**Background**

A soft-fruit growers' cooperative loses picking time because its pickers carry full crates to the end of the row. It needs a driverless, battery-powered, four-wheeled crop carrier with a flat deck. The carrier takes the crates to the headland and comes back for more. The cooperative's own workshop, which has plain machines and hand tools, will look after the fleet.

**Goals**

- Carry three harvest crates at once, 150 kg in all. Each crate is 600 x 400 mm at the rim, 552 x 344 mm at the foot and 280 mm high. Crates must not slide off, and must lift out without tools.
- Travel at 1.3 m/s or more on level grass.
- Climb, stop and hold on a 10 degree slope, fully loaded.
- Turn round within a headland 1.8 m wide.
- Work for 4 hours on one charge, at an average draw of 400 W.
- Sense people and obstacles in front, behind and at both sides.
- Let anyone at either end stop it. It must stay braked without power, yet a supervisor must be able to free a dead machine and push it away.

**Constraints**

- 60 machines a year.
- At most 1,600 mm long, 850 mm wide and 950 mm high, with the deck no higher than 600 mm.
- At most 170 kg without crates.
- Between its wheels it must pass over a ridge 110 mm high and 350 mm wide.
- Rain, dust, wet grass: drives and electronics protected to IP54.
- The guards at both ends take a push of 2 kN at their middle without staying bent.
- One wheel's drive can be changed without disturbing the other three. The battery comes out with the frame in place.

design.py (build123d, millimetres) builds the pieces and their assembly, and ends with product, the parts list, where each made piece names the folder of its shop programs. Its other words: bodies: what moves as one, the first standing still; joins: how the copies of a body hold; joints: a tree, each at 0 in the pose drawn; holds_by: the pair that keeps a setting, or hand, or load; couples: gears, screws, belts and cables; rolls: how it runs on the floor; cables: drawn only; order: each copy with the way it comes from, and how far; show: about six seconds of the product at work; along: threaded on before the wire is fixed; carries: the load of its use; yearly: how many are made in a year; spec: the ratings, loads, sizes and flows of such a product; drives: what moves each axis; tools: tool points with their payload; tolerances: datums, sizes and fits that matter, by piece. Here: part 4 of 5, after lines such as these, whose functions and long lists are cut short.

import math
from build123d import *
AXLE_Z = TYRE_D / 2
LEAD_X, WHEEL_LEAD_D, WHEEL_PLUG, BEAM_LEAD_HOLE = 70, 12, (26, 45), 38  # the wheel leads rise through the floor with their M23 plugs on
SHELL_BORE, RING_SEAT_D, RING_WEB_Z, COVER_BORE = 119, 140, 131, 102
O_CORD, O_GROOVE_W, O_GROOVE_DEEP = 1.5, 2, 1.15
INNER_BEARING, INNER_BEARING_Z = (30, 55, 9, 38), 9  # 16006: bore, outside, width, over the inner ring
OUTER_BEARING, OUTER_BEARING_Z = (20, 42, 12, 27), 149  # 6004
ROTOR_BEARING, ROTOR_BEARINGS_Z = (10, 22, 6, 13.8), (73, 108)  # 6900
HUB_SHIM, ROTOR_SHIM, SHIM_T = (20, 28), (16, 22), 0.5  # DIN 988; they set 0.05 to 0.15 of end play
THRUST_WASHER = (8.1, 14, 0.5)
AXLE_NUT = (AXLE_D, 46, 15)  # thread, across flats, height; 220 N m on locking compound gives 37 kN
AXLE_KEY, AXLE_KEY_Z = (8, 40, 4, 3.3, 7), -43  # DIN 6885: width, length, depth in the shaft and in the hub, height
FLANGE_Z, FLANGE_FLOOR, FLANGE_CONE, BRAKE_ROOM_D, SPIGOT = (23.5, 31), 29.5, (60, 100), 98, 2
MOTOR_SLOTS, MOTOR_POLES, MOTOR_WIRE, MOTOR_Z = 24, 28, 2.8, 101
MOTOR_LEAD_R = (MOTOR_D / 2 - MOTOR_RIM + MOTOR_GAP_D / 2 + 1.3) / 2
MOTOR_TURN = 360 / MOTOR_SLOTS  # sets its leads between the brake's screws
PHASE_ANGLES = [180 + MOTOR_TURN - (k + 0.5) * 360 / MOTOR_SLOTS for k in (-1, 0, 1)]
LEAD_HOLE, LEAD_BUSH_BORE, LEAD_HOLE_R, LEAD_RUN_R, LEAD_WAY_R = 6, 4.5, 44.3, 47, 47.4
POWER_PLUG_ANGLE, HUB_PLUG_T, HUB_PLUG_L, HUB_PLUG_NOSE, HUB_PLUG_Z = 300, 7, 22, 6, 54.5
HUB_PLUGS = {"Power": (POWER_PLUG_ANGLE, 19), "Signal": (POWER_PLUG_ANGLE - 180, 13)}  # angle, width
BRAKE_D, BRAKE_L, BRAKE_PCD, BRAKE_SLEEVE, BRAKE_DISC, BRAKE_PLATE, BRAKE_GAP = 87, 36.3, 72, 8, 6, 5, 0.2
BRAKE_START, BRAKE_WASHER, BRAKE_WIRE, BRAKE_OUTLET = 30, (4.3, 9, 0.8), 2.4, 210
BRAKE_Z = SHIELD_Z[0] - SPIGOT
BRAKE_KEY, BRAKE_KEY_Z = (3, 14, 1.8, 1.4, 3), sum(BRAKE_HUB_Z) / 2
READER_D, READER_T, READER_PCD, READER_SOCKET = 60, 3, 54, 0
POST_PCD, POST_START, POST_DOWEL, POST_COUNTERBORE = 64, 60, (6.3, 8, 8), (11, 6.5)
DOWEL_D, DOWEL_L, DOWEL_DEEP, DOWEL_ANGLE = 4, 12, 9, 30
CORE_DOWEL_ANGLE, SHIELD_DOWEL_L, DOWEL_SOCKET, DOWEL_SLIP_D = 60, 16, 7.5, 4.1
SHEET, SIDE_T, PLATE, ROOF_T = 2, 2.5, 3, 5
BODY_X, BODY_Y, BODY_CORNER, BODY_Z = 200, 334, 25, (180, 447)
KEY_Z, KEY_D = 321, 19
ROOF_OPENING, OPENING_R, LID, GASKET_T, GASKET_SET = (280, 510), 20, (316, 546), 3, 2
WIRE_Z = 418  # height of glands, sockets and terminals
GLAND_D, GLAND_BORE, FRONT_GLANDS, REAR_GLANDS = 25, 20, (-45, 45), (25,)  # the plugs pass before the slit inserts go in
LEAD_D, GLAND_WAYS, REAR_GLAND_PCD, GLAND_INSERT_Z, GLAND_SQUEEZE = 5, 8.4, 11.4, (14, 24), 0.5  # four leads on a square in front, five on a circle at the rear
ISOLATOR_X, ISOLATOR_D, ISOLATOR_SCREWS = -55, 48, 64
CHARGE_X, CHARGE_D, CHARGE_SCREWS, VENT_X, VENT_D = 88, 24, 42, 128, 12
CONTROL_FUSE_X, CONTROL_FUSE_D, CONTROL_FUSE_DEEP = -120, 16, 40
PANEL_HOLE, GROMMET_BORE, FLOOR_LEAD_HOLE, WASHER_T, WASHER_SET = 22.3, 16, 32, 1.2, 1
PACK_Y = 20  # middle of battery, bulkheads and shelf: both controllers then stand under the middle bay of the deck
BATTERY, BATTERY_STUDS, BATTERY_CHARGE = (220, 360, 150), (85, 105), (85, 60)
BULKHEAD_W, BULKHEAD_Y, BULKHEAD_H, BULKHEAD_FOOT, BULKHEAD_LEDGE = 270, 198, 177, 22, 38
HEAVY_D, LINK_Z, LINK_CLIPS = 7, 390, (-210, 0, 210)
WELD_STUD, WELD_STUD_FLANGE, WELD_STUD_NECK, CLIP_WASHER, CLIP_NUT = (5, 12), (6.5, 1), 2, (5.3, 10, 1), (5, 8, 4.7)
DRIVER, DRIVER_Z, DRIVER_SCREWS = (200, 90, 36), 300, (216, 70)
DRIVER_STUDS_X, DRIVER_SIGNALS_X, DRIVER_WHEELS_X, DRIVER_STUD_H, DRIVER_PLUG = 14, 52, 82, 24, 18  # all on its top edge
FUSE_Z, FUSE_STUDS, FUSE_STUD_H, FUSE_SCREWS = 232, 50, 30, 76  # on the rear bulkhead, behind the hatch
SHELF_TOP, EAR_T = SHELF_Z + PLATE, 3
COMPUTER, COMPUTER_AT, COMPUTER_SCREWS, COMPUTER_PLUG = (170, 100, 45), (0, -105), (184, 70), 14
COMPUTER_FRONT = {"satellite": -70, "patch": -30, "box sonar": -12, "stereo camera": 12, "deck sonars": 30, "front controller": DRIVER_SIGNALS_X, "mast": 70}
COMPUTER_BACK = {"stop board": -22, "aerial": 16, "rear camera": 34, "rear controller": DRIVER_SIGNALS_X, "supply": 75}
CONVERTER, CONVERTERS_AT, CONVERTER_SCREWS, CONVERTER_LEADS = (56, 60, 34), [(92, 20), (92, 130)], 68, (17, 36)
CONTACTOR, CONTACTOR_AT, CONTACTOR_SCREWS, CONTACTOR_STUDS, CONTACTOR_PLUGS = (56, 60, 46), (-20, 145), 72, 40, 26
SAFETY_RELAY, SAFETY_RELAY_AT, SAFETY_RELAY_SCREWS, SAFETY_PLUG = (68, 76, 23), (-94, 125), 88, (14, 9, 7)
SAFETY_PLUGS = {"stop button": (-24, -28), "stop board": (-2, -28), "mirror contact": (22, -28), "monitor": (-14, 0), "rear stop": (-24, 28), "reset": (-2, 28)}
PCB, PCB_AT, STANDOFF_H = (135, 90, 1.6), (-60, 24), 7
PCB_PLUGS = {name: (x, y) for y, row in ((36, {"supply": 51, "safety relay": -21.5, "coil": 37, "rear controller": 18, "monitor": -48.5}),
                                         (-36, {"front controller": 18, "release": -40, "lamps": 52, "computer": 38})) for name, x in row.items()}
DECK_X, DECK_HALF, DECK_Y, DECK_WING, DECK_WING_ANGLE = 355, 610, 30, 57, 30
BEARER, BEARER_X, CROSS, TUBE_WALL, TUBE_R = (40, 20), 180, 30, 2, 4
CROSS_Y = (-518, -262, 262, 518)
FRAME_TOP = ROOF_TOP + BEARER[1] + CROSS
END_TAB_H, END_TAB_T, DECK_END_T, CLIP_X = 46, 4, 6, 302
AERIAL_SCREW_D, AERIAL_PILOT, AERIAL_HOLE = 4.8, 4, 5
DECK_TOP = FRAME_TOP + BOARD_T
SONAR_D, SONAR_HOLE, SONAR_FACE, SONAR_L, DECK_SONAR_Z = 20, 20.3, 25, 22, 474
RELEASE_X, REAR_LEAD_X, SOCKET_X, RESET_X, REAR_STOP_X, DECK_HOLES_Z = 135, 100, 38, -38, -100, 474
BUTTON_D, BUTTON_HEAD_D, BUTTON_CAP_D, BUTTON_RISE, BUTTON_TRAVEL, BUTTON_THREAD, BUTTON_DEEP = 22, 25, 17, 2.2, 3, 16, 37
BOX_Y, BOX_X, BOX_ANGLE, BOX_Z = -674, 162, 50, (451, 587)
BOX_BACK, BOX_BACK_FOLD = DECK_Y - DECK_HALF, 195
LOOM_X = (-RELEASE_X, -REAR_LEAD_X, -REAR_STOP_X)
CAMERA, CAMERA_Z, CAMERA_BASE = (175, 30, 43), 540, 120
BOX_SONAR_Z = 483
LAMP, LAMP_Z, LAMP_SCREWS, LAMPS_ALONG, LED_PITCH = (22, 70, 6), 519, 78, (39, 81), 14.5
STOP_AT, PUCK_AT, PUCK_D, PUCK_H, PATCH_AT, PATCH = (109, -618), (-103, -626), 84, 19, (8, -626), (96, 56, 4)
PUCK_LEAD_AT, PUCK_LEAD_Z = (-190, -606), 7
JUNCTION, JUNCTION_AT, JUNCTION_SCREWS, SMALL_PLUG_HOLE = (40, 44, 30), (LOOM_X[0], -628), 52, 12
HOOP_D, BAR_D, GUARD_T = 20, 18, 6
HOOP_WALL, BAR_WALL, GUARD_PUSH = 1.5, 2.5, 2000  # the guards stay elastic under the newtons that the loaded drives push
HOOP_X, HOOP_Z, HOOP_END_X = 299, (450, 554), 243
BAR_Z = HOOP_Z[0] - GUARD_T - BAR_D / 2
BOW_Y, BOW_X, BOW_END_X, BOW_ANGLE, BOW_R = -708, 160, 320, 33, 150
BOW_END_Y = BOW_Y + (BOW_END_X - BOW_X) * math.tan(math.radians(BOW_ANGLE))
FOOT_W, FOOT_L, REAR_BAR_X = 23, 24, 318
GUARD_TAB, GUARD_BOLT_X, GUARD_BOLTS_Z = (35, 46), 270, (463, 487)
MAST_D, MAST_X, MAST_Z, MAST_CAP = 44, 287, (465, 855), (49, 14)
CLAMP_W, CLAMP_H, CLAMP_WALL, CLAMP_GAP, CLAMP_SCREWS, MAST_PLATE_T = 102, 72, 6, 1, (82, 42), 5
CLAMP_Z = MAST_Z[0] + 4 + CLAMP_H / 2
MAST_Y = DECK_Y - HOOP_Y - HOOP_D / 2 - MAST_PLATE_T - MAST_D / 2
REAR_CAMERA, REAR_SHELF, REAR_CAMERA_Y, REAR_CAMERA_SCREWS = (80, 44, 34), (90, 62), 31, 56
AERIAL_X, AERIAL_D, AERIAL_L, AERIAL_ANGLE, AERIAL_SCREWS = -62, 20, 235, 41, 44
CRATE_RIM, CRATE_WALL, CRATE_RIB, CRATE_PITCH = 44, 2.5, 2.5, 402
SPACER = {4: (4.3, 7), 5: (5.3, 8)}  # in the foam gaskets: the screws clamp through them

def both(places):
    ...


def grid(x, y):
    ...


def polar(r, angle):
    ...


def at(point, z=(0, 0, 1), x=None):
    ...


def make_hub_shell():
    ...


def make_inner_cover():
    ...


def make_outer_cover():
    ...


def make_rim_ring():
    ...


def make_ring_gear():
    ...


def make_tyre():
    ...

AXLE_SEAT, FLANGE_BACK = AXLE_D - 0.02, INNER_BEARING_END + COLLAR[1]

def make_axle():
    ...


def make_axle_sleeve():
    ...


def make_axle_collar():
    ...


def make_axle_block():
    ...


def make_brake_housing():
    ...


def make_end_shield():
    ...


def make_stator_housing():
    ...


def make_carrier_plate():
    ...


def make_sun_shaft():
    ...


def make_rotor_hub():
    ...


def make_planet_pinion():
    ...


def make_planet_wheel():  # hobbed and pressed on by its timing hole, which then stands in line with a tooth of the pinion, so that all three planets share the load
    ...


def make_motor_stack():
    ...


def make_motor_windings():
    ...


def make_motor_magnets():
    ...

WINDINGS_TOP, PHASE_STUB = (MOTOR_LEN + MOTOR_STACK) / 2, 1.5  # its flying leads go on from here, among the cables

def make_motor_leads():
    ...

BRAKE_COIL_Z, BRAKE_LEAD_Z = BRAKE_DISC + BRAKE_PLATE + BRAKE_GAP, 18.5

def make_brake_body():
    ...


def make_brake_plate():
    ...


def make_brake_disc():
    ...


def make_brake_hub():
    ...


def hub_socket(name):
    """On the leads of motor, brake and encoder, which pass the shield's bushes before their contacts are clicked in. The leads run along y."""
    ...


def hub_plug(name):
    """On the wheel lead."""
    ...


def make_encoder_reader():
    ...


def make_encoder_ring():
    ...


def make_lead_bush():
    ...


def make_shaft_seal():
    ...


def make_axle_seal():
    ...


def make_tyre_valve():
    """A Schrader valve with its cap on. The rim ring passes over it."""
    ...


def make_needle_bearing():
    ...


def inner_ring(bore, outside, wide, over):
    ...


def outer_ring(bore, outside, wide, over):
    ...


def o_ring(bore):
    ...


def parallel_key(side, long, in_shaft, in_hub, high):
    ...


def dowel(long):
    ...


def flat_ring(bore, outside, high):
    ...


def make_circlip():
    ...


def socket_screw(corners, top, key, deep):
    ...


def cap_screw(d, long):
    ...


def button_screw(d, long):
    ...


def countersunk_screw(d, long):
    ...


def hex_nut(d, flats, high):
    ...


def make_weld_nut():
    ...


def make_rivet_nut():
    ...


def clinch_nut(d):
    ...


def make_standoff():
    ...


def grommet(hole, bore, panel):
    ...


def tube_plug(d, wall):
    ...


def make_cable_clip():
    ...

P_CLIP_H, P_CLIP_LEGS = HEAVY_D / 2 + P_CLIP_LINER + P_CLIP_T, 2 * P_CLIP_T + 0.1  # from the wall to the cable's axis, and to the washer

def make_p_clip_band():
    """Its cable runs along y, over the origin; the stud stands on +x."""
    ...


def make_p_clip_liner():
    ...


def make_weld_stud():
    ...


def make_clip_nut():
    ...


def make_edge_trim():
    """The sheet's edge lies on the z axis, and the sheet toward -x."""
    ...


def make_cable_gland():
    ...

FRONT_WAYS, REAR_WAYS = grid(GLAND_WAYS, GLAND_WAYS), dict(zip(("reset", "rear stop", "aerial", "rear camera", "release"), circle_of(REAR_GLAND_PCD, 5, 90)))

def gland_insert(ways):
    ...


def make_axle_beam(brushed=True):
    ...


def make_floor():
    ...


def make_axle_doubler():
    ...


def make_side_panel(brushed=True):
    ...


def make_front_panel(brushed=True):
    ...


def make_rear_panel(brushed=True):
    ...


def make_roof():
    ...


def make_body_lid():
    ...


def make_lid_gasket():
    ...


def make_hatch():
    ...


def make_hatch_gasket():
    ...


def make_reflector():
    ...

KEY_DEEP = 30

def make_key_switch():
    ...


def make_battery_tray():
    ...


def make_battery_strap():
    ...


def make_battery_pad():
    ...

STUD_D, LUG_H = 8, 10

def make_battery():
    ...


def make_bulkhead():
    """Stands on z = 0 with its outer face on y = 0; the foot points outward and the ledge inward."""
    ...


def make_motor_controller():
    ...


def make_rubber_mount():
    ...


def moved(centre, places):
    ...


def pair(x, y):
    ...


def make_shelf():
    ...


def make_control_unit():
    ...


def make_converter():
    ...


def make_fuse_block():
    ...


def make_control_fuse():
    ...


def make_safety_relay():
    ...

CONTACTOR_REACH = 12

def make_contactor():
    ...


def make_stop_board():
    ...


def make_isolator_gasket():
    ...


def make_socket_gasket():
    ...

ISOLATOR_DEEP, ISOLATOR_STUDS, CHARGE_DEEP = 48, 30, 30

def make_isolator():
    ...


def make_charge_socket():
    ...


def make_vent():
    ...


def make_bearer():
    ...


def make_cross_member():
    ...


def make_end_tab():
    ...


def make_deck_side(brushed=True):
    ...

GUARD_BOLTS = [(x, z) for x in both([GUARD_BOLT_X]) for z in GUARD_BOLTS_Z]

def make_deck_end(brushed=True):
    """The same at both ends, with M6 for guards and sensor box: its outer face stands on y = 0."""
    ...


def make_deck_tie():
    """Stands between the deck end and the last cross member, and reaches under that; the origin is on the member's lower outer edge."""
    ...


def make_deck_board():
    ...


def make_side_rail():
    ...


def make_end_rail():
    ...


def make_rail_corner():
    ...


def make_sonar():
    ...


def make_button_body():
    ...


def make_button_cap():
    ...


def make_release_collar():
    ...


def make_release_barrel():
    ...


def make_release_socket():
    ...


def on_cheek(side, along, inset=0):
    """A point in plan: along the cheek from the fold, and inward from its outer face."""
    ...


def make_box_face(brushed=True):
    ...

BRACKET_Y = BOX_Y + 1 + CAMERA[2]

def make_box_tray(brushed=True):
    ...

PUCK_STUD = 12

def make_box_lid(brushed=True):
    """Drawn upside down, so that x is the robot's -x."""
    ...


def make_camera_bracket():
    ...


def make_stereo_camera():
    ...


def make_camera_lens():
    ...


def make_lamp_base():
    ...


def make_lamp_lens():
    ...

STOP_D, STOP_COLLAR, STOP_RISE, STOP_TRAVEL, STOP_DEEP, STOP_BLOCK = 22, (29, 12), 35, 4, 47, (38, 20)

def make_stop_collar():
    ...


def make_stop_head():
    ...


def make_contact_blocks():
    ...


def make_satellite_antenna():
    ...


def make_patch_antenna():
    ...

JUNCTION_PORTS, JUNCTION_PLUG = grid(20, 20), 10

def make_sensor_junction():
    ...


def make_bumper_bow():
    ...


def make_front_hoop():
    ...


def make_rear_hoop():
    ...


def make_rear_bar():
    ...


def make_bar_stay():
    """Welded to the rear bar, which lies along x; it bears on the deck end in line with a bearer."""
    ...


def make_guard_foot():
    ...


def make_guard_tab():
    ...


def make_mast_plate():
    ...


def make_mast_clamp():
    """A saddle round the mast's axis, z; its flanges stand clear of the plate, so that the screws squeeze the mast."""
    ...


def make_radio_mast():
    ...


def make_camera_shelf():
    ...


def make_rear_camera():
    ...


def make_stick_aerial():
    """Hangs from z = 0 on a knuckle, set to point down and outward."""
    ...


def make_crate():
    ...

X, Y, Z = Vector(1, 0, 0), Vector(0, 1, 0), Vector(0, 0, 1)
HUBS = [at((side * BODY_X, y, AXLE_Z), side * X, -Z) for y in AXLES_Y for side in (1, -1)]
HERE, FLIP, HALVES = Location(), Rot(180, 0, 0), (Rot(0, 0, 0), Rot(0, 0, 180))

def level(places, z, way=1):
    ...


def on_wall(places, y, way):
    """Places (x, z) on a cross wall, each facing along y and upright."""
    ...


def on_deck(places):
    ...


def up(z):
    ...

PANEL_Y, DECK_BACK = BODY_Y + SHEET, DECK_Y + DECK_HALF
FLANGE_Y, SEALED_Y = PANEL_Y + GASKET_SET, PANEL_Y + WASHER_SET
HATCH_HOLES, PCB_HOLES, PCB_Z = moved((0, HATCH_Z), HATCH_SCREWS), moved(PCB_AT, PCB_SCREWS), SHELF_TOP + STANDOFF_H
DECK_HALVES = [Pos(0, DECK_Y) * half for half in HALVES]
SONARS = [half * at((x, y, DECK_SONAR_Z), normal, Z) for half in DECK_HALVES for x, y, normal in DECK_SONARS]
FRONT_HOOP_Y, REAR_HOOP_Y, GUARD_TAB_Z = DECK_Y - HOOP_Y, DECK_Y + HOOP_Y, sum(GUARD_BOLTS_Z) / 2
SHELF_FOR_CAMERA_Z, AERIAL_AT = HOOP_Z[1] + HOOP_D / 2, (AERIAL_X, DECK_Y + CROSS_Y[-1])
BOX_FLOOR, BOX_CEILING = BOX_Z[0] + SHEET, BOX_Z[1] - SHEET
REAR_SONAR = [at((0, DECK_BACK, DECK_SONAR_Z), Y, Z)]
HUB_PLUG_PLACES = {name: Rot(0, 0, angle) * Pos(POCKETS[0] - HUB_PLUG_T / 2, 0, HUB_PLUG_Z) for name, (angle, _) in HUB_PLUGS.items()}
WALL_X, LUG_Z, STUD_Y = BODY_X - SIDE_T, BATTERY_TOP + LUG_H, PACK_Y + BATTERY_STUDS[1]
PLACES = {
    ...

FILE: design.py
    **{f"Stop button {part}": level([STOP_AT], BOX_Z[1]) for part in ("collar", "head", "contacts")},
    "Stop button nut": level([STOP_AT], BOX_CEILING, -1),
    "Satellite antenna": level([PUCK_AT], BOX_Z[1]),
    "Antenna nut": level([PUCK_AT], BOX_CEILING, -1),
    "Lid grommet": level([PUCK_LEAD_AT], BOX_CEILING),
    "Patch antenna": level([PATCH_AT], BOX_Z[1]),
    # guards, mast and aerial
    "Front hoop": [Pos(0, FRONT_HOOP_Y) * half * Pos(HOOP_X, 0, HOOP_Z[0]) for half in HALVES],
    "Rear hoop": [Pos(0, REAR_HOOP_Y, HOOP_Z[0])],
    "Bumper bow": [Pos(0, BOW_Y, BAR_Z)],
    "Rear bar": [Pos(0, REAR_HOOP_Y + FOOT_L, BAR_Z)],
    "Bar stay": [Pos(x, REAR_HOOP_Y + FOOT_L, BAR_Z) for x in both([BEARER_X])],
    "Guard foot": [Pos(side * HOOP_X, y, HOOP_Z[0] - GUARD_T) * Rot(0, 0, side * turn) for y, turn in ((FRONT_HOOP_Y, 180 + BOW_ANGLE), (REAR_HOOP_Y, 0)) for side in (1, -1)],
    "Guard tab": [at((side * GUARD_BOLT_X, DECK_Y + way * DECK_HALF, GUARD_TAB_Z), way * Y, side * X) for way in (-1, 1) for side in (1, -1)],
    "Guard bolt": on_wall(GUARD_BOLTS, BOX_BACK - GUARD_T, -1) + on_wall(GUARD_BOLTS, DECK_BACK + GUARD_T, 1),
    "Hoop plug": [at((side * HOOP_END_X, FRONT_HOOP_Y, HOOP_Z[1]), -side * X) for side in (1, -1)],
    "Bow plug": [at((side * BOW_END_X, BOW_END_Y, BAR_Z), (*polar(1, 90 - side * (90 - BOW_ANGLE)), 0)) for side in (1, -1)],
    "Bar plug": [at((side * REAR_BAR_X, REAR_HOOP_Y + FOOT_L, BAR_Z), side * X) for side in (1, -1)],
    "Mast plate": on_wall([(MAST_X, CLAMP_Z)], FRONT_HOOP_Y - HOOP_D / 2, -1),
    "Mast clamp": [Pos(MAST_X, MAST_Y, CLAMP_Z)],
    "Clamp screw": on_wall(moved((MAST_X, CLAMP_Z), grid(*CLAMP_SCREWS)), MAST_Y + MAST_D / 2 - CLAMP_GAP - CLAMP_WALL, -1),
    "Radio mast": [Pos(MAST_X, MAST_Y, MAST_Z[0])],
    "Camera shelf": [Pos(0, REAR_HOOP_Y, SHELF_FOR_CAMERA_Z)],
    "Rear camera": [Pos(0, REAR_HOOP_Y + REAR_CAMERA_Y, SHELF_FOR_CAMERA_Z + PLATE)],
    "Rear camera screw": level(moved((0, REAR_HOOP_Y + REAR_CAMERA_Y), pair(REAR_CAMERA_SCREWS, 0)), SHELF_FOR_CAMERA_Z, -1),
    "Stick aerial": level([AERIAL_AT], FRAME_TOP - CROSS),
    "Aerial screw": level(moved(AERIAL_AT, pair(AERIAL_SCREWS, 0)), FRAME_TOP - CROSS - EAR_T, -1),
    # the load
    "Green crate": level(on_deck(pair(0, 2 * CRATE_PITCH)), DECK_TOP),
    "Grey crate": [DECK_HALVES[1] * up(DECK_TOP)],
}

# The name of each kind of screw: its head, thread and length. Each comes with a patch on its thread that locks and seals it (DIN 267-27).
SCREWS = {"Core screw": ("ISO4762", 4, 90), "Post screw": ("ISO4762", 6, 30), "Brake screw": ("ISO7380", 4, 45), "Encoder screw": ("ISO4762", 2, 6), "Rim screw": ("ISO4762", 5, 30),
          "Outer cover screw": ("ISO10642", 4, 16), "Deck board screw": ("ISO10642", 5, 25), "Axle bolt": ("ISO4762", 8, 70), "Deck bolt": ("ISO7380", 8, 16), "Box bolt": ("ISO7380", 6, 10),
          **dict.fromkeys(("Beam screw", "Strap screw", "Bulkhead screw", "Guard bolt"), ("ISO7380", 6, 12)),
          **dict.fromkeys(("Inner cover screw", "Clamp screw"), ("ISO7380", 5, 12)), **dict.fromkeys(("Lid screw", "Hatch screw"), ("ISO7380", 5, 10)),
          **dict.fromkeys(("Controller screw", "Fuse screw", "Mount screw", "Shelf screw", "Deck side screw", "Junction screw", "Camera screw", "Rear camera screw"), ("ISO7380", 4, 8)),
          "Rear panel screw": ("ISO7380", 4, 10), "Bracket screw": ("ISO7380", 4, 6), "Lamp screw": ("ISO7380", 3, 8),
          **dict.fromkeys(("Stop board screw", "Box face screw", "Box back screw"), ("ISO7380", 3, 6))}
# each kind of clinch nut: its thread, and the sheet that it is pressed into
CLINCH_NUTS = {"Floor nut": (6, "Floor"), "Hatch nut": (5, "Rear panel"), "Rear panel nut": (4, "Rear panel"), "Ledge nut": (4, "Bulkhead"), "Controller nut": (4, "Bulkhead"), "Shelf nut": (4, "Shelf"),
               "Beam nut": (6, "Floor"), "Fuse nut": (4, "Bulkhead-2"), "Tray floor nut": (4, "Box tray"), "Tray nut": (3, "Box tray"), "Box lid nut": (3, "Box lid"), "Lamp nut": (3, "Box face")}
INNER_O_RING, OUTER_O_RING = (seat - 2 * O_CORD for seat in (SHELL_BORE, COVER_BORE))
WELD_NUT, KEY_NUT, GLAND_NUT, VENT_NUT = (8, 14, 6.5), (KEY_D, 22, 2.5), (GLAND_D, 32, 6), (VENT_D, 17, 5)  # thread, across flats, height
STOP_NUT, PUCK_NUT, SONAR_NUT, PANEL_NUT, CONTROL_FUSE_NUT = (STOP_D, 27, 5), (PUCK_STUD, 18, 6), (SONAR_D, 24, 4), (BUTTON_D, 25, 3), (CONTROL_FUSE_D, 19, 4)
CORNER_SCREW = (5, 12)


def placed(name, piece):
    return [place * piece for place in PLACES[name]]


def screws(name):
    head, d, long = SCREWS[name]
    return placed(name, {"ISO4762": cap_screw, "ISO7380": button_screw, "ISO10642": countersunk_screw}[head](d, long))


def clinch_nuts(name):
    return placed(name, clinch_nut(CLINCH_NUTS[name][0]))


def pan_screw(d, long, head, high):
    return socket_screw([(0, -long), (0.2 * d, -long), (d, 0.8 * d - long), (d, 0), (head, 0), (head, high, 0.4 * high), (0, high)], high, 0.6 * d, 0.5 * high)


if __name__ == "__main__":
    crate = make_crate()
    assembly = Compound(children=[
        *placed("Hub shell", make_hub_shell()),  # Hub shell
        *placed("Inner cover", make_inner_cover()),  # Inner cover
        *placed("Outer cover", make_outer_cover()),  # Outer cover
        *placed("Rim ring", make_rim_ring()),  # Rim ring
        *placed("Ring gear", make_ring_gear()),  # Ring gear
        *placed("Axle", make_axle()),  # Axle
        *placed("Axle sleeve", make_axle_sleeve()),  # Axle sleeve
        *placed("Axle collar", make_axle_collar()),  # Axle collar
        *placed("Axle block", make_axle_block()),  # Axle block
        *placed("Brake housing", make_brake_housing()),  # Brake housing
        *placed("End shield", make_end_shield()),  # End shield
        *placed("Stator housing", make_stator_housing()),  # Stator housing
        *placed("Carrier plate", make_carrier_plate()),  # Carrier plate
        *placed("Sun shaft", make_sun_shaft()),  # Sun shaft
        *placed("Rotor hub", make_rotor_hub()),  # Rotor hub
        *placed("Motor stator", make_motor_stack()),  # Motor stator
        *placed("Motor windings", make_motor_windings()),  # Motor windings
        *placed("Motor magnets", make_motor_magnets()),  # Motor magnets
        *placed("Motor sensor board", make_motor_leads()),  # Motor sensor board
        *placed("Brake body", make_brake_body()),  # Brake body
        *placed("Brake plate", make_brake_plate()),  # Brake plate
        *placed("Brake disc", make_brake_disc()),  # Brake disc
        *placed("Brake hub", make_brake_hub()),  # Brake hub
        *placed("Outer circlip", make_circlip()),  # Outer circlip
        *placed("Inner circlip", make_circlip()),  # Inner circlip
        *placed("Power socket", hub_socket("Power")),  # Power socket
        *placed("Power plug", hub_plug("Power")),  # Power plug
        *placed("Signal socket", hub_socket("Signal")),  # Signal socket
        *placed("Signal plug", hub_plug("Signal")),  # Signal plug
        *placed("Axle bearing inner ring", inner_ring(*INNER_BEARING)),  # Axle bearing inner ring
        *placed("Cover bearing inner ring", inner_ring(*OUTER_BEARING)),  # Cover bearing inner ring
        *placed("Rotor bearing inner ring", inner_ring(*ROTOR_BEARING)),  # Rotor bearing inner ring
        *placed("Axle bearing outer ring", outer_ring(*INNER_BEARING)),  # Axle bearing outer ring
        *placed("Cover bearing outer ring", outer_ring(*OUTER_BEARING)),  # Cover bearing outer ring
        *placed("Rotor bearing outer ring", outer_ring(*ROTOR_BEARING)),  # Rotor bearing outer ring
        *placed("Tyre", make_tyre()),  # Tyre
        *placed("Post dowel", flat_ring(*POST_DOWEL)),  # Post dowel
        *placed("Inner thrust washer", flat_ring(*THRUST_WASHER)),  # Inner thrust washer
        *placed("Outer thrust washer", flat_ring(*THRUST_WASHER)),  # Outer thrust washer
        *placed("Planet pinion", make_planet_pinion()),  # Planet pinion
        *placed("Planet wheel", make_planet_wheel()),  # Planet wheel
        *placed("Housing needle bearing", make_needle_bearing()),  # Housing needle bearing
        *placed("Plate needle bearing", make_needle_bearing()),  # Plate needle bearing
        *placed("Lead bush", make_lead_bush()),  # Lead bush
        *placed("Encoder reader", make_encoder_reader()),  # Encoder reader
        *placed("Encoder ring", make_encoder_ring()),  # Encoder ring
        *placed("Shaft seal", make_shaft_seal()),  # Shaft seal
        *placed("Inner O-ring", o_ring(INNER_O_RING)),  # Inner O-ring
        *placed("Ring O-ring", o_ring(INNER_O_RING)),  # Ring O-ring
        *placed("Outer O-ring", o_ring(OUTER_O_RING)),  # Outer O-ring
        *placed("Ring dowel", dowel(DOWEL_L)),  # Ring dowel
        *placed("Axle dowel", dowel(DOWEL_L)),  # Axle dowel
        *placed("Shield dowel", dowel(SHIELD_DOWEL_L)),  # Shield dowel
        *placed("Hub shim", flat_ring(*HUB_SHIM, SHIM_T)),  # Hub shim
        *placed("Rotor shim", flat_ring(*ROTOR_SHIM, SHIM_T)),  # Rotor shim
        *placed("Tyre valve", make_tyre_valve()),  # Tyre valve
        *placed("Axle seal", make_axle_seal()),  # Axle seal
        *placed("Axle key", parallel_key(*AXLE_KEY)),  # Axle key
        *placed("Brake key", parallel_key(*BRAKE_KEY)),  # Brake key
        *placed("Axle nut", hex_nut(*AXLE_NUT)),  # Axle nut
        *screws("Core screw"),  # Core screw
        *screws("Post screw"),  # Post screw
        *placed("Brake washer", flat_ring(*BRAKE_WASHER)),  # Brake washer
        *screws("Brake screw"),  # Brake screw
        *screws("Encoder screw"),  # Encoder screw
        *screws("Rim screw"),  # Rim screw
        *screws("Inner cover screw"),  # Inner cover screw
        *screws("Outer cover screw"),  # Outer cover screw
        *placed("Axle beam", make_axle_beam()),  # Axle beam
        *screws("Axle bolt"),  # Axle bolt
        *screws("Beam screw"),  # Beam screw
        *clinch_nuts("Beam nut"),  # Beam nut
        *placed("Reflector", make_reflector()),  # Reflector
        *placed("Floor", make_floor()),  # Floor
        *placed("Axle doubler", make_axle_doubler()),  # Axle doubler
        *placed("Battery tray", make_battery_tray()),  # Battery tray
        *placed("Side panel", make_side_panel()),  # Side panel
        *placed("Front panel", make_front_panel()),  # Front panel
        *placed("Rear panel", make_rear_panel()),  # Rear panel
        *placed("Roof", make_roof()),  # Roof
        *placed("Weld nut", make_weld_nut()),  # Weld nut
        *clinch_nuts("Floor nut"),  # Floor nut
        *placed("Floor grommet", grommet(FLOOR_LEAD_HOLE, WHEEL_LEAD_D, PLATE)),  # Floor grommet
        *placed("Lid spacer", flat_ring(*SPACER[5], GASKET_SET)),  # Lid spacer
        *placed("Lid gasket", make_lid_gasket()),  # Lid gasket
        *placed("Body lid", make_body_lid()),  # Body lid
        *screws("Lid screw"),  # Lid screw
        *clinch_nuts("Hatch nut"),  # Hatch nut
        *placed("Hatch spacer", flat_ring(*SPACER[5], GASKET_SET)),  # Hatch spacer
        *placed("Hatch gasket", make_hatch_gasket()),  # Hatch gasket
        *placed("Hatch", make_hatch()),  # Hatch
        *screws("Hatch screw"),  # Hatch screw
        *placed("Key switch seal", flat_ring(KEY_D, KEY_D + 4, WASHER_T)),  # Key switch seal
        *placed("Key switch", make_key_switch()),  # Key switch
        *placed("Key switch nut", hex_nut(*KEY_NUT)),  # Key switch nut
        *placed("Gland seal", flat_ring(GLAND_D, GLAND_D + 4, WASHER_T)),  # Gland seal
        *placed("Cable gland", make_cable_gland()),  # Cable gland
        *placed("Gland insert", gland_insert(FRONT_WAYS)),  # Gland insert
        *placed("Rear gland insert", gland_insert(REAR_WAYS.values())),  # Rear gland insert
        *placed("Gland nut", hex_nut(*GLAND_NUT)),  # Gland nut
        *placed("Isolator gasket", make_isolator_gasket()),  # Isolator gasket
        *placed("Isolator", make_isolator()),  # Isolator
        *placed("Socket gasket", make_socket_gasket()),  # Socket gasket
        *placed("Charge socket", make_charge_socket()),  # Charge socket
        *placed("Vent seal", flat_ring(VENT_D, VENT_D + 4, WASHER_T)),  # Vent seal
        *placed("Vent", make_vent()),  # Vent
        *placed("Vent nut", hex_nut(*VENT_NUT)),  # Vent nut
        *clinch_nuts("Rear panel nut"),  # Rear panel nut
        *placed("Flange spacer", flat_ring(*SPACER[4], GASKET_SET)),  # Flange spacer
        *screws("Rear panel screw"),  # Rear panel screw
        *placed("Battery", make_battery()),  # Battery
        *placed("Battery pad", make_battery_pad()),  # Battery pad
        *placed("Battery strap", make_battery_strap()),  # Battery strap
        *screws("Strap screw"),  # Strap screw
        *placed("Bulkhead", make_bulkhead()),  # Bulkhead
        *placed("Edge trim", make_edge_trim()),  # Edge trim
        *placed("Weld stud", make_weld_stud()),  # Weld stud
        *placed("P-clip band", make_p_clip_band()),  # P-clip band
        *placed("P-clip liner", make_p_clip_liner()),  # P-clip liner
        *placed("Clip washer", flat_ring(*CLIP_WASHER)),  # Clip washer
        *placed("Clip nut", make_clip_nut()),  # Clip nut
        *clinch_nuts("Ledge nut"),  # Ledge nut
        *clinch_nuts("Controller nut"),  # Controller nut
        *screws("Bulkhead screw"),  # Bulkhead screw
        *placed("Motor controller", make_motor_controller()),  # Motor controller
        *screws("Controller screw"),  # Controller screw
        *placed("Rubber mount", make_rubber_mount()),  # Rubber mount
        *screws("Mount screw"),  # Mount screw
        *placed("Shelf", make_shelf()),  # Shelf
        *placed("Control unit", make_control_unit()),  # Control unit
        *placed("Converter 12 V", make_converter()),  # Converter 12 V
        *placed("Converter 24 V", make_converter()),  # Converter 24 V
        *placed("Main fuse", make_fuse_block()),  # Main fuse
        *clinch_nuts("Fuse nut"),  # Fuse nut
        *screws("Fuse screw"),  # Fuse screw
        *placed("Safety relay", make_safety_relay()),  # Safety relay
        *placed("Contactor", make_contactor()),  # Contactor
        *placed("Control fuse", make_control_fuse()),  # Control fuse
        *placed("Control fuse seal", flat_ring(CONTROL_FUSE_D, CONTROL_FUSE_D + 4, WASHER_T)),  # Control fuse seal
        *placed("Control fuse nut", hex_nut(*CONTROL_FUSE_NUT)),  # Control fuse nut
        *clinch_nuts("Shelf nut"),  # Shelf nut
        *screws("Shelf screw"),  # Shelf screw
        *placed("Standoff", make_standoff()),  # Standoff
        *placed("Stop board", make_stop_board()),  # Stop board
        *screws("Stop board screw"),  # Stop board screw
        *placed("Bearer", make_bearer()),  # Bearer
        *placed("Cross member", make_cross_member()),  # Cross member
        *placed("End tab", make_end_tab()),  # End tab
        *placed("Deck end", make_deck_end()),  # Deck end
        *placed("Deck tie", make_deck_tie()),  # Deck tie
        *screws("Deck bolt"),  # Deck bolt
        *placed("Deck side", make_deck_side()),  # Deck side
        *screws("Deck side screw"),  # Deck side screw
        *placed("Deck sonar", make_sonar()),  # Deck sonar
        *placed("Deck sonar nut", hex_nut(*SONAR_NUT)),  # Deck sonar nut
        *placed("Cable clip", make_cable_clip()),  # Cable clip
        *placed("Rear grommet", grommet(PANEL_HOLE, GROMMET_BORE, DECK_END_T)),  # Rear grommet
        *placed("Reset button body", make_button_body()),  # Reset button body
        *placed("Reset button cap", make_button_cap()),  # Reset button cap
        *placed("Rear stop collar", make_stop_collar()),  # Rear stop collar
        *placed("Rear stop head", make_stop_head()),  # Rear stop head
        *placed("Rear stop contacts", make_contact_blocks()),  # Rear stop contacts
        *placed("Release switch collar", make_release_collar()),  # Release switch collar
        *placed("Release switch barrel", make_release_barrel()),  # Release switch barrel
        *placed("Release switch contacts", make_contact_blocks()),  # Release switch contacts
        *placed("Switch nut", hex_nut(*STOP_NUT)),  # Switch nut
        *placed("Rear sonar", make_sonar()),  # Rear sonar
        *placed("Rear sonar nut", hex_nut(*SONAR_NUT)),  # Rear sonar nut
        *placed("Release socket", make_release_socket()),  # Release socket
        *placed("Panel nut", hex_nut(*PANEL_NUT)),  # Panel nut
        *placed("Rivet nut", make_rivet_nut()),  # Rivet nut
        *placed("Deck board", make_deck_board()),  # Deck board
        *screws("Deck board screw"),  # Deck board screw
        *placed("Side rail", make_side_rail()),  # Side rail
        *placed("End rail", make_end_rail()),  # End rail
        *placed("Rail corner", make_rail_corner()),  # Rail corner
        *placed("Corner screw", button_screw(*CORNER_SCREW)),  # Corner screw
        *placed("Rail screw", pan_screw(3, 25, 5.6, 2.3)),  # Rail screw
        *placed("Box tray", make_box_tray()),  # Box tray
        *placed("Box face", make_box_face()),  # Box face
        *placed("Box lid", make_box_lid()),  # Box lid
        *screws("Box bolt"),  # Box bolt
        *screws("Box face screw"),  # Box face screw
        *screws("Box back screw"),  # Box back screw
        *clinch_nuts("Tray nut"),  # Tray nut
        *clinch_nuts("Box lid nut"),  # Box lid nut
        *clinch_nuts("Tray floor nut"),  # Tray floor nut
        *placed("Loom grommet", grommet(PANEL_HOLE, GROMMET_BORE, SHEET + DECK_END_T)),  # Loom grommet
        *placed("Sensor junction", make_sensor_junction()),  # Sensor junction
        *screws("Junction screw"),  # Junction screw
        *placed("Camera bracket", make_camera_bracket()),  # Camera bracket
        *screws("Bracket screw"),  # Bracket screw
        *placed("Stereo camera", make_stereo_camera()),  # Stereo camera
        *placed("Camera lens", make_camera_lens()),  # Camera lens
        *screws("Camera screw"),  # Camera screw
        *placed("Box sonar", make_sonar()),  # Box sonar
        *placed("Box sonar nut", hex_nut(*SONAR_NUT)),  # Box sonar nut
        *placed("Lamp base", make_lamp_base()),  # Lamp base
        *placed("Lamp lens", make_lamp_lens()),  # Lamp lens
        *screws("Lamp screw"),  # Lamp screw
        *clinch_nuts("Lamp nut"),  # Lamp nut
        *placed("Stop button collar", make_stop_collar()),  # Stop button collar
        *placed("Stop button head", make_stop_head()),  # Stop button head
        *placed("Stop button contacts", make_contact_blocks()),  # Stop button contacts
        *placed("Stop button nut", hex_nut(*STOP_NUT)),  # Stop button nut
        *placed("Satellite antenna", make_satellite_antenna()),  # Satellite antenna
        *placed("Antenna nut", hex_nut(*PUCK_NUT)),  # Antenna nut
        *placed("Lid grommet", grommet(SMALL_PLUG_HOLE, LEAD_D, SHEET)),  # Lid grommet
        *placed("Patch antenna", make_patch_antenna()),  # Patch antenna
        *placed("Front hoop", make_front_hoop()),  # Front hoop
        *placed("Rear hoop", make_rear_hoop()),  # Rear hoop
        *placed("Bumper bow", make_bumper_bow()),  # Bumper bow
        *placed("Rear bar", make_rear_bar()),  # Rear bar
        *placed("Bar stay", make_bar_stay()),  # Bar stay
        *placed("Guard foot", make_guard_foot()),  # Guard foot
        *placed("Guard tab", make_guard_tab()),  # Guard tab
        *screws("Guard bolt"),  # Guard bolt

        *placed("Hoop plug", tube_plug(HOOP_D, HOOP_WALL)),  # Hoop plug
        *placed("Bow plug", tube_plug(BAR_D, BAR_WALL)),  # Bow plug
        *placed("Bar plug", tube_plug(BAR_D, BAR_WALL)),  # Bar plug
        *placed("Mast plate", make_mast_plate()),  # Mast plate
        *placed("Mast clamp", make_mast_clamp()),  # Mast clamp
        *screws("Clamp screw"),  # Clamp screw
        *placed("Radio mast", make_radio_mast()),  # Radio mast
        *placed("Camera shelf", make_camera_shelf()),  # Camera shelf
        *placed("Rear camera", make_rear_camera()),  # Rear camera
        *screws("Rear camera screw"),  # Rear camera screw
        *placed("Stick aerial", make_stick_aerial()),  # Stick aerial
        *placed("Aerial screw", pan_screw(AERIAL_SCREW_D, 13, 9.1, 4)),  # Aerial screw
        *placed("Green crate", crate),  # Green crate
        *placed("Grey crate", crate),  # Grey crate
    ])


# ================================================================ cables
def route(d, *corners, radius=0, finish="black rubber"):
    """A cable that runs straight from corner to corner, with bends of four diameters' radius or the largest that fits."""
    corners = [Vector(c) for c in corners]
    legs = [b - a for a, b in zip(corners, corners[1:])]
    wanted = [0, *[(radius or 4 * d) * math.tan(math.radians(a.get_angle(b)) / 2) for a, b in zip(legs, legs[1:])], 0]
    room = [min(1, 0.98 * leg.length / (wanted[k] + wanted[k + 1] or 1)) for k, leg in enumerate(legs)]
    tangent = [0, *[wanted[k + 1] * min(room[k], room[k + 1]) for k in range(len(legs) - 1)], 0]
    points = [(p, leg.normalized()) for k, leg in enumerate(legs) for p in (corners[k] + leg.normalized() * tangent[k], corners[k + 1] - leg.normalized() * tangent[k + 1])]
    return {"d": d, "finish": finish, "through": [["frame", [round(v, 2) for v in p], [round(v, 3) for v in way]] for p, way in points]}


def seen_from(place, point):
    return (place * Pos(*point)).position


def socket_y(way):
    """The top edge of the front (-1) or rear (1) controller."""
    return PACK_Y + way * (BULKHEAD_Y + DRIVER[2] / 2)


def radial(angle, *corners):
    return [(*polar(r, angle), z) for r, z in corners]


def round_brake(first, last, z):
    """Corners along the gap between the brake and its housing."""
    steps = math.ceil((last - first) / 24)
    return [(*polar(LEAD_RUN_R, first + (last - first) * k / steps), z) for k in range(steps + 1)]


def hub_pole(name, way, z):
    """Where a core enters socket (-1) or plug (1), and the corner at which it turns away."""
    return [seen_from(HUB_PLUG_PLACES[name], (0, way * (HUB_PLUG_L / 2 + out), z - HUB_PLUG_Z)) for out in (0, 3.2)]


STUB_Z, PADS_Z, POLE_PITCH = MOTOR_Z - WINDINGS_TOP - PHASE_STUB, MOTOR_Z - WINDINGS_TOP - 2.3, 6
# Each unit's own lead: its size, its angle, and its corners (r, z) as far as the gap round the brake. Then its connector and its height there;
# then the wheel lead's core: its size, the angle at which it passes behind the brake, and its place in the axle's bore.
HUB_CORES = [
    (MOTOR_WIRE, PHASE_ANGLES[2], [(MOTOR_LEAD_R, STUB_Z), (LEAD_RUN_R, HUB_PLUG_Z + POLE_PITCH)], "Power", HUB_PLUG_Z - POLE_PITCH, MOTOR_WIRE, 331, 262),
    (BRAKE_WIRE, BRAKE_OUTLET, [(BRAKE_D / 2 - 6, BRAKE_Z - BRAKE_LEAD_Z)], "Power", BRAKE_Z - BRAKE_LEAD_Z, BRAKE_WIRE, 338, 315),
    (MOTOR_WIRE, PHASE_ANGLES[1], [(MOTOR_LEAD_R, STUB_Z)], "Power", HUB_PLUG_Z, MOTOR_WIRE, 345, 8),
    (MOTOR_WIRE, PHASE_ANGLES[0], [(MOTOR_LEAD_R, STUB_Z)], "Power", HUB_PLUG_Z + POLE_PITCH, MOTOR_WIRE, 353, 66),
    (1, READER_SOCKET, [(READER_D / 2 + 2.5, PADS_Z), (LEAD_HOLE_R - 0.5, PADS_Z)], "Signal", HUB_PLUG_Z - POLE_PITCH / 2, MOTOR_WIRE, 162, 135),  # encoder: a flat lead, then five cores in a screen
    (MOTOR_WIRE, MOTOR_TURN, [(MOTOR_LEAD_R + 0.2, PADS_Z)], "Signal", HUB_PLUG_Z + POLE_PITCH / 2, MOTOR_WIRE, 170, 195),  # seven cores of 0.08 mm2 in PTFE: Hall sensors and thermistor
]


def hub_leads(hub):
    """One screened lead, with a loop of slack at the controller, through the floor, the beam and the hollow axle; its cores part behind the brake.
    The leads of motor, brake and encoder run a quarter turn round the brake, so that the connectors come out of the housing to be plugged."""
    side, way = (math.copysign(1, v) for v in (hub.position.X, hub.position.Y))
    x, y, parting, back = side * (LEAD_X - 0.6), hub.position.Y, FLANGE_BACK - 1, FLANGE_FLOOR + MOTOR_WIRE / 2 + 0.2
    loop = [*[(side * DRIVER_WHEELS_X, socket_y(way), z) for z in (DRIVER_TOP + WHEEL_PLUG[1], 430)], *[(side * 165, socket_y(way) + way * 10, z) for z in (430, 310)]]
    leads = [route(WHEEL_LEAD_D, *loop, (x, y, 240), (x, y, AXLE_Z), seen_from(hub, (0, 0, parting)), radius=3.05 * WHEEL_LEAD_D)]
    for own_d, angle, start, name, z, core_d, behind_brake, in_bore in HUB_CORES:
        middle = HUB_PLUGS[name][0]
        own = [*radial(angle, *start), *round_brake(angle, middle - 30, z), *hub_pole(name, -1, z)[::-1]]
        onward = round_brake(middle + 30, behind_brake, z)[:-1] if behind_brake - middle > 44 else []
        core = [*hub_pole(name, 1, z), *onward, *radial(behind_brake, (LEAD_WAY_R, z), (LEAD_WAY_R, back)), *radial(in_bore, (3.1, back), (3.1, parting))]
        leads += [route(d, *[seen_from(hub, c) for c in corners], radius=3 * d + 0.15) for d, corners in ((own_d, own), (core_d, core))]
    return leads


def sonar_lead(place, way):
    return [seen_from(place, (-6, 4 * way, -SONAR_L - back)) for back in (0, 25)]


def round_tie(side):
    """From a rear corner sonar, under the cross member, round the tie and over the bearer, to the rear sonar."""
    y = DECK_Y + CROSS_Y[-1] - CROSS - 15
    return [(side * x, y + dy, z) for x, dy, z in ((CLIP_X - 3, 65, CLIP_Z), (CLIP_X - 3, 0, CLIP_Z), (240, 0, 490), (120, 0, 490), (4, 0, 464), (4, 67, 464))]


def board_plug(name, high):
    x, y = moved(PCB_AT, [PCB_PLUGS[name]])[0]
    return (x, y, PCB_Z + PCB[2]), (x, y, high)


def safety_plug(name, high):
    x, y = moved(SAFETY_RELAY_AT, [SAFETY_PLUGS[name]])[0]
    return (x, y, SHELF_TOP + SAFETY_RELAY[2] + SAFETY_PLUG[2]), (x, y, high)


def contactor_plug(way, out):
    return [(CONTACTOR_AT[0] + way * CONTACTOR_PLUGS / 2, CONTACTOR_AT[1] - CONTACTOR[1] / 2 - 4 - y, WIRE_Z) for y in (0, out)]


def junction_port(k, high):
    x, y = moved(JUNCTION_AT, JUNCTION_PORTS)[k]
    return (x, y, BOX_FLOOR + JUNCTION[2] + JUNCTION_PLUG), (x, y, high)


def lamp_lead(side, k):
    return [(*on_cheek(side, LAMPS_ALONG[k], inset), LAMP_Z) for inset in (20, 0)]


def computer_plug(name, out):
    way, row = (-1, COMPUTER_FRONT) if name in COMPUTER_FRONT else (1, COMPUTER_BACK)
    return [(row[name], COMPUTER_AT[1] + way * (COMPUTER[1] / 2 + COMPUTER_PLUG + y), WIRE_Z) for y in (0, out)]


def signal_plug(side, way, high):
    return [(side * DRIVER_SIGNALS_X, socket_y(way), z) for z in (high, DRIVER_TOP + DRIVER_PLUG)]


def driver_lug(side, way, layer, out):
    """A lug on a controller's stud, and the corner at which its cable turns away."""
    return [(side * DRIVER_STUDS_X, socket_y(way) + way * y, DRIVER_TOP + 10 + 8 * layer) for y in (STUD_R, out)]


def through_gland(x, side, layer):
    """One of a front gland's four ways, from inside to outside."""
    return [(x + side * GLAND_WAYS / 2, -BODY_Y - y, WIRE_Z + layer * GLAND_WAYS / 2) for y in (-35, 60)]


def through_rear_gland(name):
    x, z = REAR_WAYS[name]
    return [(REAR_GLAND + x, BODY_Y + y, WIRE_Z + z) for y in (-35, 60)]


def into_box(hole, sag, side=0, layer=0, end=-612):
    """Hangs in a drip loop, then passes one of the box's grommets."""
    x, z = LOOM_X[hole] + 3 * side, DECK_HOLES_Z + 3 * layer
    return (x, -480, sag), (x, -545, z), (x, end, z)


def to_deck_end(x, deep):
    return (x, 520, 440), (x, 577, 440), (x, 577, DECK_HOLES_Z), (x, DECK_BACK - deep, DECK_HOLES_Z)


def link(side, layer, out):
    """From the rear controller's stud along a side panel to the front controller's."""
    rear, front = driver_lug(side, 1, 0, 36), driver_lug(-side, -1, layer, out)
    to_wall = [[(side * 120, y, z), (side * HARNESS_X, y, LINK_Z)] for _, y, z in (rear[1], front[1])]
    return *rear, *to_wall[0], *to_wall[1][::-1], *front[::-1]


DRIVER_TOP, HIGH_Z, HARNESS_X, CLIP_Z = DRIVER_Z + DRIVER[1] / 2, BODY_Z[1] - 3, WALL_X - P_CLIP_H, FRAME_TOP - CROSS - 4
STUD_R, STUD_X, CHARGE_Y, SERVICE_LOOP = STUD_D / 2, BATTERY_STUDS[0], PACK_Y + BATTERY_CHARGE[1], 44
ISOLATOR_Y, CONTACTOR_Y, FUSE_Y = FLANGE_Y - ISOLATOR_DEEP, CONTACTOR_AT[1] + CONTACTOR[1] / 2 + CONTACTOR_REACH, PACK_Y + BULKHEAD_Y + FUSE_STUD_H
(LIVE_X, SWITCHED_X), FUSED_X = (CONTACTOR_AT[0] + way * CONTACTOR_STUDS / 2 for way in (-1, 1)), ISOLATOR_X - ISOLATOR_STUDS / 2
(IN_12, OUT_12), (IN_24, OUT_24) = ([(x + way * CONVERTER_LEADS[0], y + way * CONVERTER_LEADS[1], WIRE_Z) for way in (1, -1)] for x, y in CONVERTERS_AT)
KEY_BACK, CONTROL_FUSE_BACK, CAMERA_EYE = KEY_DEEP - SEALED_Y, SEALED_Y - CONTROL_FUSE_DEEP, SHELF_FOR_CAMERA_Z + PLATE + REAR_CAMERA[2] / 2
RIGHT_GLAND, LEFT_GLAND, REAR_GLAND = *FRONT_GLANDS, *REAR_GLANDS
RED, BLUE = "red rubber", "blue rubber"

# Supply rails
#   48 V, 100 A peak: battery - 100 A fuse - isolator - contactor - rear and front controller, 16 mm2 (d 7). Each controller channel gives 15 A, 40 A peak; a motor takes 11 A, 31 A peak.
#     With the isolator off the whole shelf is dead; the fuse comes out through the hatch before the battery is unbolted.
#     The long runs are clipped to the side panels, over 20 from any cut edge; both cables of the contactor cross the shelf's rubber mounts in a loop.
#   48 V, 6 A: isolator - 10 A fuse in the rear wall - key switch - both converters (each fused at its inlet), 1.5 mm2. It stays on when the stop button is pressed.
#   54.8 V, 15 A: charge socket - the battery's fused charge port.
#   12 V, 8 A: converter - control unit, which feeds cameras, antennas and sonars through their own leads.
#   24 V, 6 A: converter - stop board (5 A fuse): four brakes of 0.83 A, the contactor's coil of 0.3 A, the safety relay of 0.1 A, four lamps of 0.15 A.
#   24 V, 3.3 A from outside: release socket - stop board (its own 5 A fuse and diode) - the two release relays.
# Loads and inputs
#   Each wheel: three phases of 2.5 mm2, brake pair, Hall sensors with thermistor, and encoder, in one lead (d 12) from its channel of the front or rear controller
#     to the power and signal connectors in its brake housing.
#   Stop buttons, front and rear: two NC channels each, in leads of their own to the safety relay, which finds a short between them or to the supply. Its three
#     force-guided contacts feed the contactor's coil, the controllers' torque-off inputs and the brakes, through the stop board; its NC contact reports to the control unit.
#   Reset button: in series with the contactor's mirror contact and the brake relay's NC contact. The safety relay closes again only on a press and release, and not if either has welded.
#   The control unit has two outputs, and its watchdog opens both: RETURN closes the contactor, and LIFT the board's brake relay.
#     The brake relay's coil is fed through the ready contacts of both controllers in series, which close only while all four motors hold torque.
#     Start: reset, contactor, precharge, motors hold at zero speed, ready, LIFT, brakes open. To park, LIFT opens 0.2 s before the torque goes.
#   Brakes: stop board - controller's brake inlet - wheel lead. The brake outputs run on that inlet alone: they halve the voltage once a brake is open,
#     and break its current into a clamp of 33 V when the inlet drops, so it holds within 50 ms.
#   Release switch: while its key is held turned, it opens all four brakes, from the robot's own 24 V or from the release socket. One of its channels switches the plus of a
#     force-guided relay and the other the minus of a second, so a crushed lead blows the fuse; their NO contacts lie in series before the brakes, and their
#     NC contacts are the safety relay's third input. One stuck channel leaves the brakes on, stops the robot and bars the reset.
#   Control unit: a 50 ohm coax each to satellite antenna, patch antenna, mast and stick aerial; an unbroken USB 3 lead to the stereo camera; a lead each to
#     box sonar and rear camera; one bus to the deck sonars and the rear sonar; CAN to each controller. Lamps: stop board - junction. There is no fan.
CABLES = [
    *[lead for hub in HUBS for lead in hub_leads(hub)],
    # traction supply
    route(HEAVY_D, (-STUD_X - STUD_R, STUD_Y, LUG_Z), *[(-HARNESS_X, y, z) for y, z in ((STUD_Y, LUG_Z), (STUD_Y, FUSE_Z), (FUSE_Y - 6, FUSE_Z))], (-FUSE_STUDS / 2 - STUD_R, FUSE_Y - 6, FUSE_Z), finish=RED),
    route(HEAVY_D, (FUSE_STUDS / 2, FUSE_Y, FUSE_Z), (FUSE_STUDS / 2, ISOLATOR_Y + 6, FUSE_Z), (FUSED_X, ISOLATOR_Y + 6, 340), (FUSED_X, ISOLATOR_Y + 6, WIRE_Z - STUD_R), finish=RED),
    route(HEAVY_D, (LIVE_X, ISOLATOR_Y + 6, WIRE_Z - STUD_R), *[(LIVE_X, ISOLATOR_Y + 6 - back, WIRE_Z - down) for back, down in ((0, SERVICE_LOOP), (SERVICE_LOOP, SERVICE_LOOP), (SERVICE_LOOP, 0))],
          (LIVE_X, CONTACTOR_Y, WIRE_Z), radius=3.05 * HEAVY_D, finish=RED),
    route(HEAVY_D, (SWITCHED_X, CONTACTOR_Y, WIRE_Z), (SWITCHED_X, ISOLATOR_Y, WIRE_Z), *driver_lug(-1, 1, 1, 54)[::-1], finish=RED),
    route(HEAVY_D, (STUD_X + STUD_R, STUD_Y, LUG_Z), (HARNESS_X, STUD_Y, LUG_Z), (HARNESS_X, socket_y(1) + 48, LUG_Z), *driver_lug(1, 1, 1, 48)[::-1]),
    route(HEAVY_D, *link(-1, 0, 36), finish=RED),
    route(HEAVY_D, *link(1, 1, 48)),
    route(HEAVY_D, (CHARGE_X, FLANGE_Y - CHARGE_DEEP, WIRE_Z), (CHARGE_X, 280, WIRE_Z), (HARNESS_X, 280, WIRE_Z), (HARNESS_X, 150, WIRE_Z), (155, CHARGE_Y, LUG_Z + 1), (BATTERY_CHARGE[0] + 12, CHARGE_Y, LUG_Z + 1)),
    # key switch and converters
    route(3, *[(LIVE_X, ISOLATOR_Y + 7, z) for z in (WIRE_Z + STUD_R, HIGH_Z)], *[(CONTROL_FUSE_X, CONTROL_FUSE_BACK + 7, z) for z in (HIGH_Z, WIRE_Z + 6)], finish=RED),
    route(3, *[(CONTROL_FUSE_X, CONTROL_FUSE_BACK - y, WIRE_Z) for y in (0, 20)], (-130, 262, HIGH_Z), (-130, -288, HIGH_Z), (-4, -288, HIGH_Z), (-4, -288, KEY_Z), (-4, KEY_BACK, KEY_Z), finish=RED),
    route(3, (4, KEY_BACK, KEY_Z), (4, -288, KEY_Z), (4, -288, HIGH_Z), (IN_12[0], -200, HIGH_Z), (IN_12[0], 74, HIGH_Z), (IN_12[0], 74, WIRE_Z), IN_12, finish=RED),
    route(3, (STUD_X, STUD_Y + STUD_R, LUG_Z), (STUD_X, 165, LUG_Z), (142, 165, LUG_Z), (142, 185, WIRE_Z), (IN_24[0], 185, WIRE_Z), IN_24),
    route(4, *[(IN_12[0] + out, y - 3, WIRE_Z) for out, y in ((6.5, IN_12[1]), (32, IN_12[1]), (32, IN_24[1]), (6.5, IN_24[1]))]),
    route(5, OUT_12, computer_plug("supply", 0)[0]),
    route(4, OUT_24, (OUT_24[0], 76, WIRE_Z), (50, 60, 430), *board_plug("supply", 430)[::-1]),
    # stop circuit
    route(LEAD_D, *safety_plug("stop button", HIGH_Z), (-118, -150, HIGH_Z), (-60, -235, HIGH_Z), *through_gland(RIGHT_GLAND, -1, 1), *into_box(1, 412, 0, 1, -602),
          (-60, -602, 515), (STOP_AT[0], STOP_AT[1] + 5, 515), (STOP_AT[0], STOP_AT[1] + 5, BOX_Z[1] - STOP_DEEP), finish=RED),
    route(LEAD_D, *safety_plug("rear stop", HIGH_Z), (-118, 209, HIGH_Z), (12, 209, HIGH_Z), *through_rear_gland("rear stop"), (-25, 440, 428), *to_deck_end(REAR_STOP_X, STOP_DEEP), finish=RED),
    route(LEAD_D, *safety_plug("reset", HIGH_Z), (-96, 200, HIGH_Z), (22, 200, HIGH_Z), *through_rear_gland("reset"), *to_deck_end(RESET_X, BUTTON_DEEP)),
    route(4, *contactor_plug(-1, 24), (-48, 92, 442), *safety_plug("mirror contact", 442)[::-1]),
    *[route(d, *board_plug(on_board, 442), *safety_plug(on_relay, 442)[::-1]) for d, on_board, on_relay in ((6, "safety relay", "stop board"), (5, "monitor", "monitor"))],
    route(4, *board_plug("coil", WIRE_Z), *contactor_plug(1, 24)[::-1]),
    route(5, *board_plug("rear controller", 428), (-55, 90, 428), *signal_plug(-1, 1, 428)),
    route(5, *board_plug("front controller", HIGH_Z), *signal_plug(-1, -1, HIGH_Z)),
    route(4, *board_plug("computer", WIRE_Z), computer_plug("stop board", 0)[0], finish=BLUE),
    # brake release: six cores to the switch, two of which go on to the socket
    route(LEAD_D, *board_plug("release", 440), (-80, 25, 440), (31, 25, 440), (31, 230, 440), *through_rear_gland("release"), *to_deck_end(RELEASE_X + 8, STOP_DEEP)),
    route(4, *[(RELEASE_X - 8, y, DECK_HOLES_Z) for y in (DECK_BACK - STOP_DEEP, 577)], *[(x, 577, 494) for x in (REAR_LEAD_X, SOCKET_X + 25)],
          *[(SOCKET_X, y, DECK_HOLES_Z) for y in (577, DECK_BACK - BUTTON_DEEP)]),
    # CAN
    *[route(5, computer_plug(name, 0)[0], *signal_plug(1, way, WIRE_Z), finish=BLUE) for name, way in (("front controller", -1), ("rear controller", 1))],
    # to the sensor box, and its lamps
    route(LEAD_D, *computer_plug("satellite", 45), *through_gland(RIGHT_GLAND, -1, -1), *into_box(1, 395, -1, -1), (LOOM_X[1] - 3, -612, 550), (*PUCK_LEAD_AT, 550), (*PUCK_LEAD_AT, BOX_Z[1] + 26),
          (PUCK_AT[0] - PUCK_D / 2, PUCK_AT[1], BOX_Z[1] + PUCK_LEAD_Z), radius=3.05 * LEAD_D),
    route(LEAD_D, *computer_plug("patch", 45), *through_gland(RIGHT_GLAND, 1, -1), *into_box(1, 385, 1, -1, -620), (LOOM_X[1] + 3, -620, 566), (*PATCH_AT, 566), (*PATCH_AT, BOX_Z[1])),
    route(LEAD_D, *computer_plug("stereo camera", 30), *through_gland(LEFT_GLAND, -1, 1), *into_box(2, 415, 0, 1, -600), (70, -600, CAMERA_Z), (70, BRACKET_Y, CAMERA_Z)),
    route(LEAD_D, *computer_plug("box sonar", 30), *through_gland(LEFT_GLAND, -1, -1), *into_box(2, 400, 0, -1, -652), (55, -652, DECK_HOLES_Z), (0, -620, BOX_SONAR_Z), (0, BOX_Y + SONAR_L, BOX_SONAR_Z)),
    route(LEAD_D, *board_plug("lamps", HIGH_Z), (-22, -215, HIGH_Z), *through_gland(RIGHT_GLAND, 1, 1), (RIGHT_GLAND, -425, 440), *into_box(0, 440, end=JUNCTION_AT[1] + JUNCTION[1] / 2 + JUNCTION_PLUG)),
    *[route(3, *junction_port(k, LAMP_Z), *lamp_lead(-1, k)) for k in (0, 1)],
    route(3, *junction_port(2, 506), (-50, -652, 506), (110, -652, 506), *lamp_lead(1, 0)),
    route(3, *junction_port(3, 526), (-112, -590, 526), (150, -590, 526), *lamp_lead(1, 1)),
    # sonar bus under the deck
    route(LEAD_D, *computer_plug("deck sonars", 50), *through_gland(LEFT_GLAND, 1, -1), (200, -435, 432), (CLIP_X - 3, -435, CLIP_Z), (CLIP_X - 3, -500, CLIP_Z), *sonar_lead(SONARS[0], 1)[::-1]),
    *[route(4, *sonar_lead(SONARS[k], -1), (side * (CLIP_X + 2), DECK_Y + way * (CROSS_Y[-1] + 8), CLIP_Z), *sonar_lead(SONARS[k + 1], 1)[::-1])
      for k, side, way in ((0, 1, -1), (1, 1, 1), (3, -1, 1), (4, -1, -1))],
    *[route(4, *sonar_lead(SONARS[k], -side), *round_tie(side), *sonar_lead(REAR_SONAR[0], side)[::-1]) for k, side in ((2, 1), (3, -1))],
    # the mast's lead hangs in a coil and a loop, the rear camera's in a loop
    route(LEAD_D, *computer_plug("mast", 50), *through_gland(LEFT_GLAND, 1, 1), (200, -400, 425), (290, -400, 400), (290, -490, 385), (290, -560, 436), (330, -600, 410), (350, -590, 350),
          (315, -655, 345), (280, -670, 400), (325, -650, 425), (355, -625, 385), (372, -665, 400), (350, -680, 449), (MAST_X + 8, MAST_Y - 12, 449), (MAST_X + 8, MAST_Y - 12, MAST_Z[0]), radius=30),
    route(LEAD_D, *computer_plug("rear camera", 200), *through_rear_gland("rear camera"), (REAR_LEAD_X, 555, 440), (REAR_LEAD_X, 600, DECK_HOLES_Z), (REAR_LEAD_X, 730, DECK_HOLES_Z - 2), (REAR_LEAD_X, 730, 526),
          *[(REAR_LEAD_X, REAR_HOOP_Y + REAR_CAMERA_Y, z) for z in (526, CAMERA_EYE)], (REAR_CAMERA[0] / 2, REAR_HOOP_Y + REAR_CAMERA_Y, CAMERA_EYE), radius=24),
    route(LEAD_D, *computer_plug("aerial", 200), *through_rear_gland("aerial"), (-20, 450, 415), (AERIAL_X, 490, 440), (AERIAL_X, AERIAL_AT[1] - AERIAL_D - 3, 440)),
]


# ================================================================ product
def copies(*names, of=1, share=0):
    """The copies of these pieces, or one of so many equal shares of them."""
    return [f"{name}-{k + 1}" for name in names for each in [len(PLACES[name]) // of] for k in range(share * each, (share + 1) * each)]


def of_hub(k, *names):
    return copies(*names, of=len(HUBS), share=k)


def joined(kind, name, to):
    """Joins each copy of a piece to its share of the copies of another."""
    many, few = copies(name), copies(to) if to in PLACES else [to]
    return [[copy, few[k * len(few) // len(many)], kind] for k, copy in enumerate(many)]


def put(what, way=None, travel=0):
    step = {"put": copies(what) if isinstance(what, str) and what in PLACES else [what] if isinstance(what, str) else what}
    return step if way is None else {**step, "from": [round(v, 4) for v in way], "travel": travel}
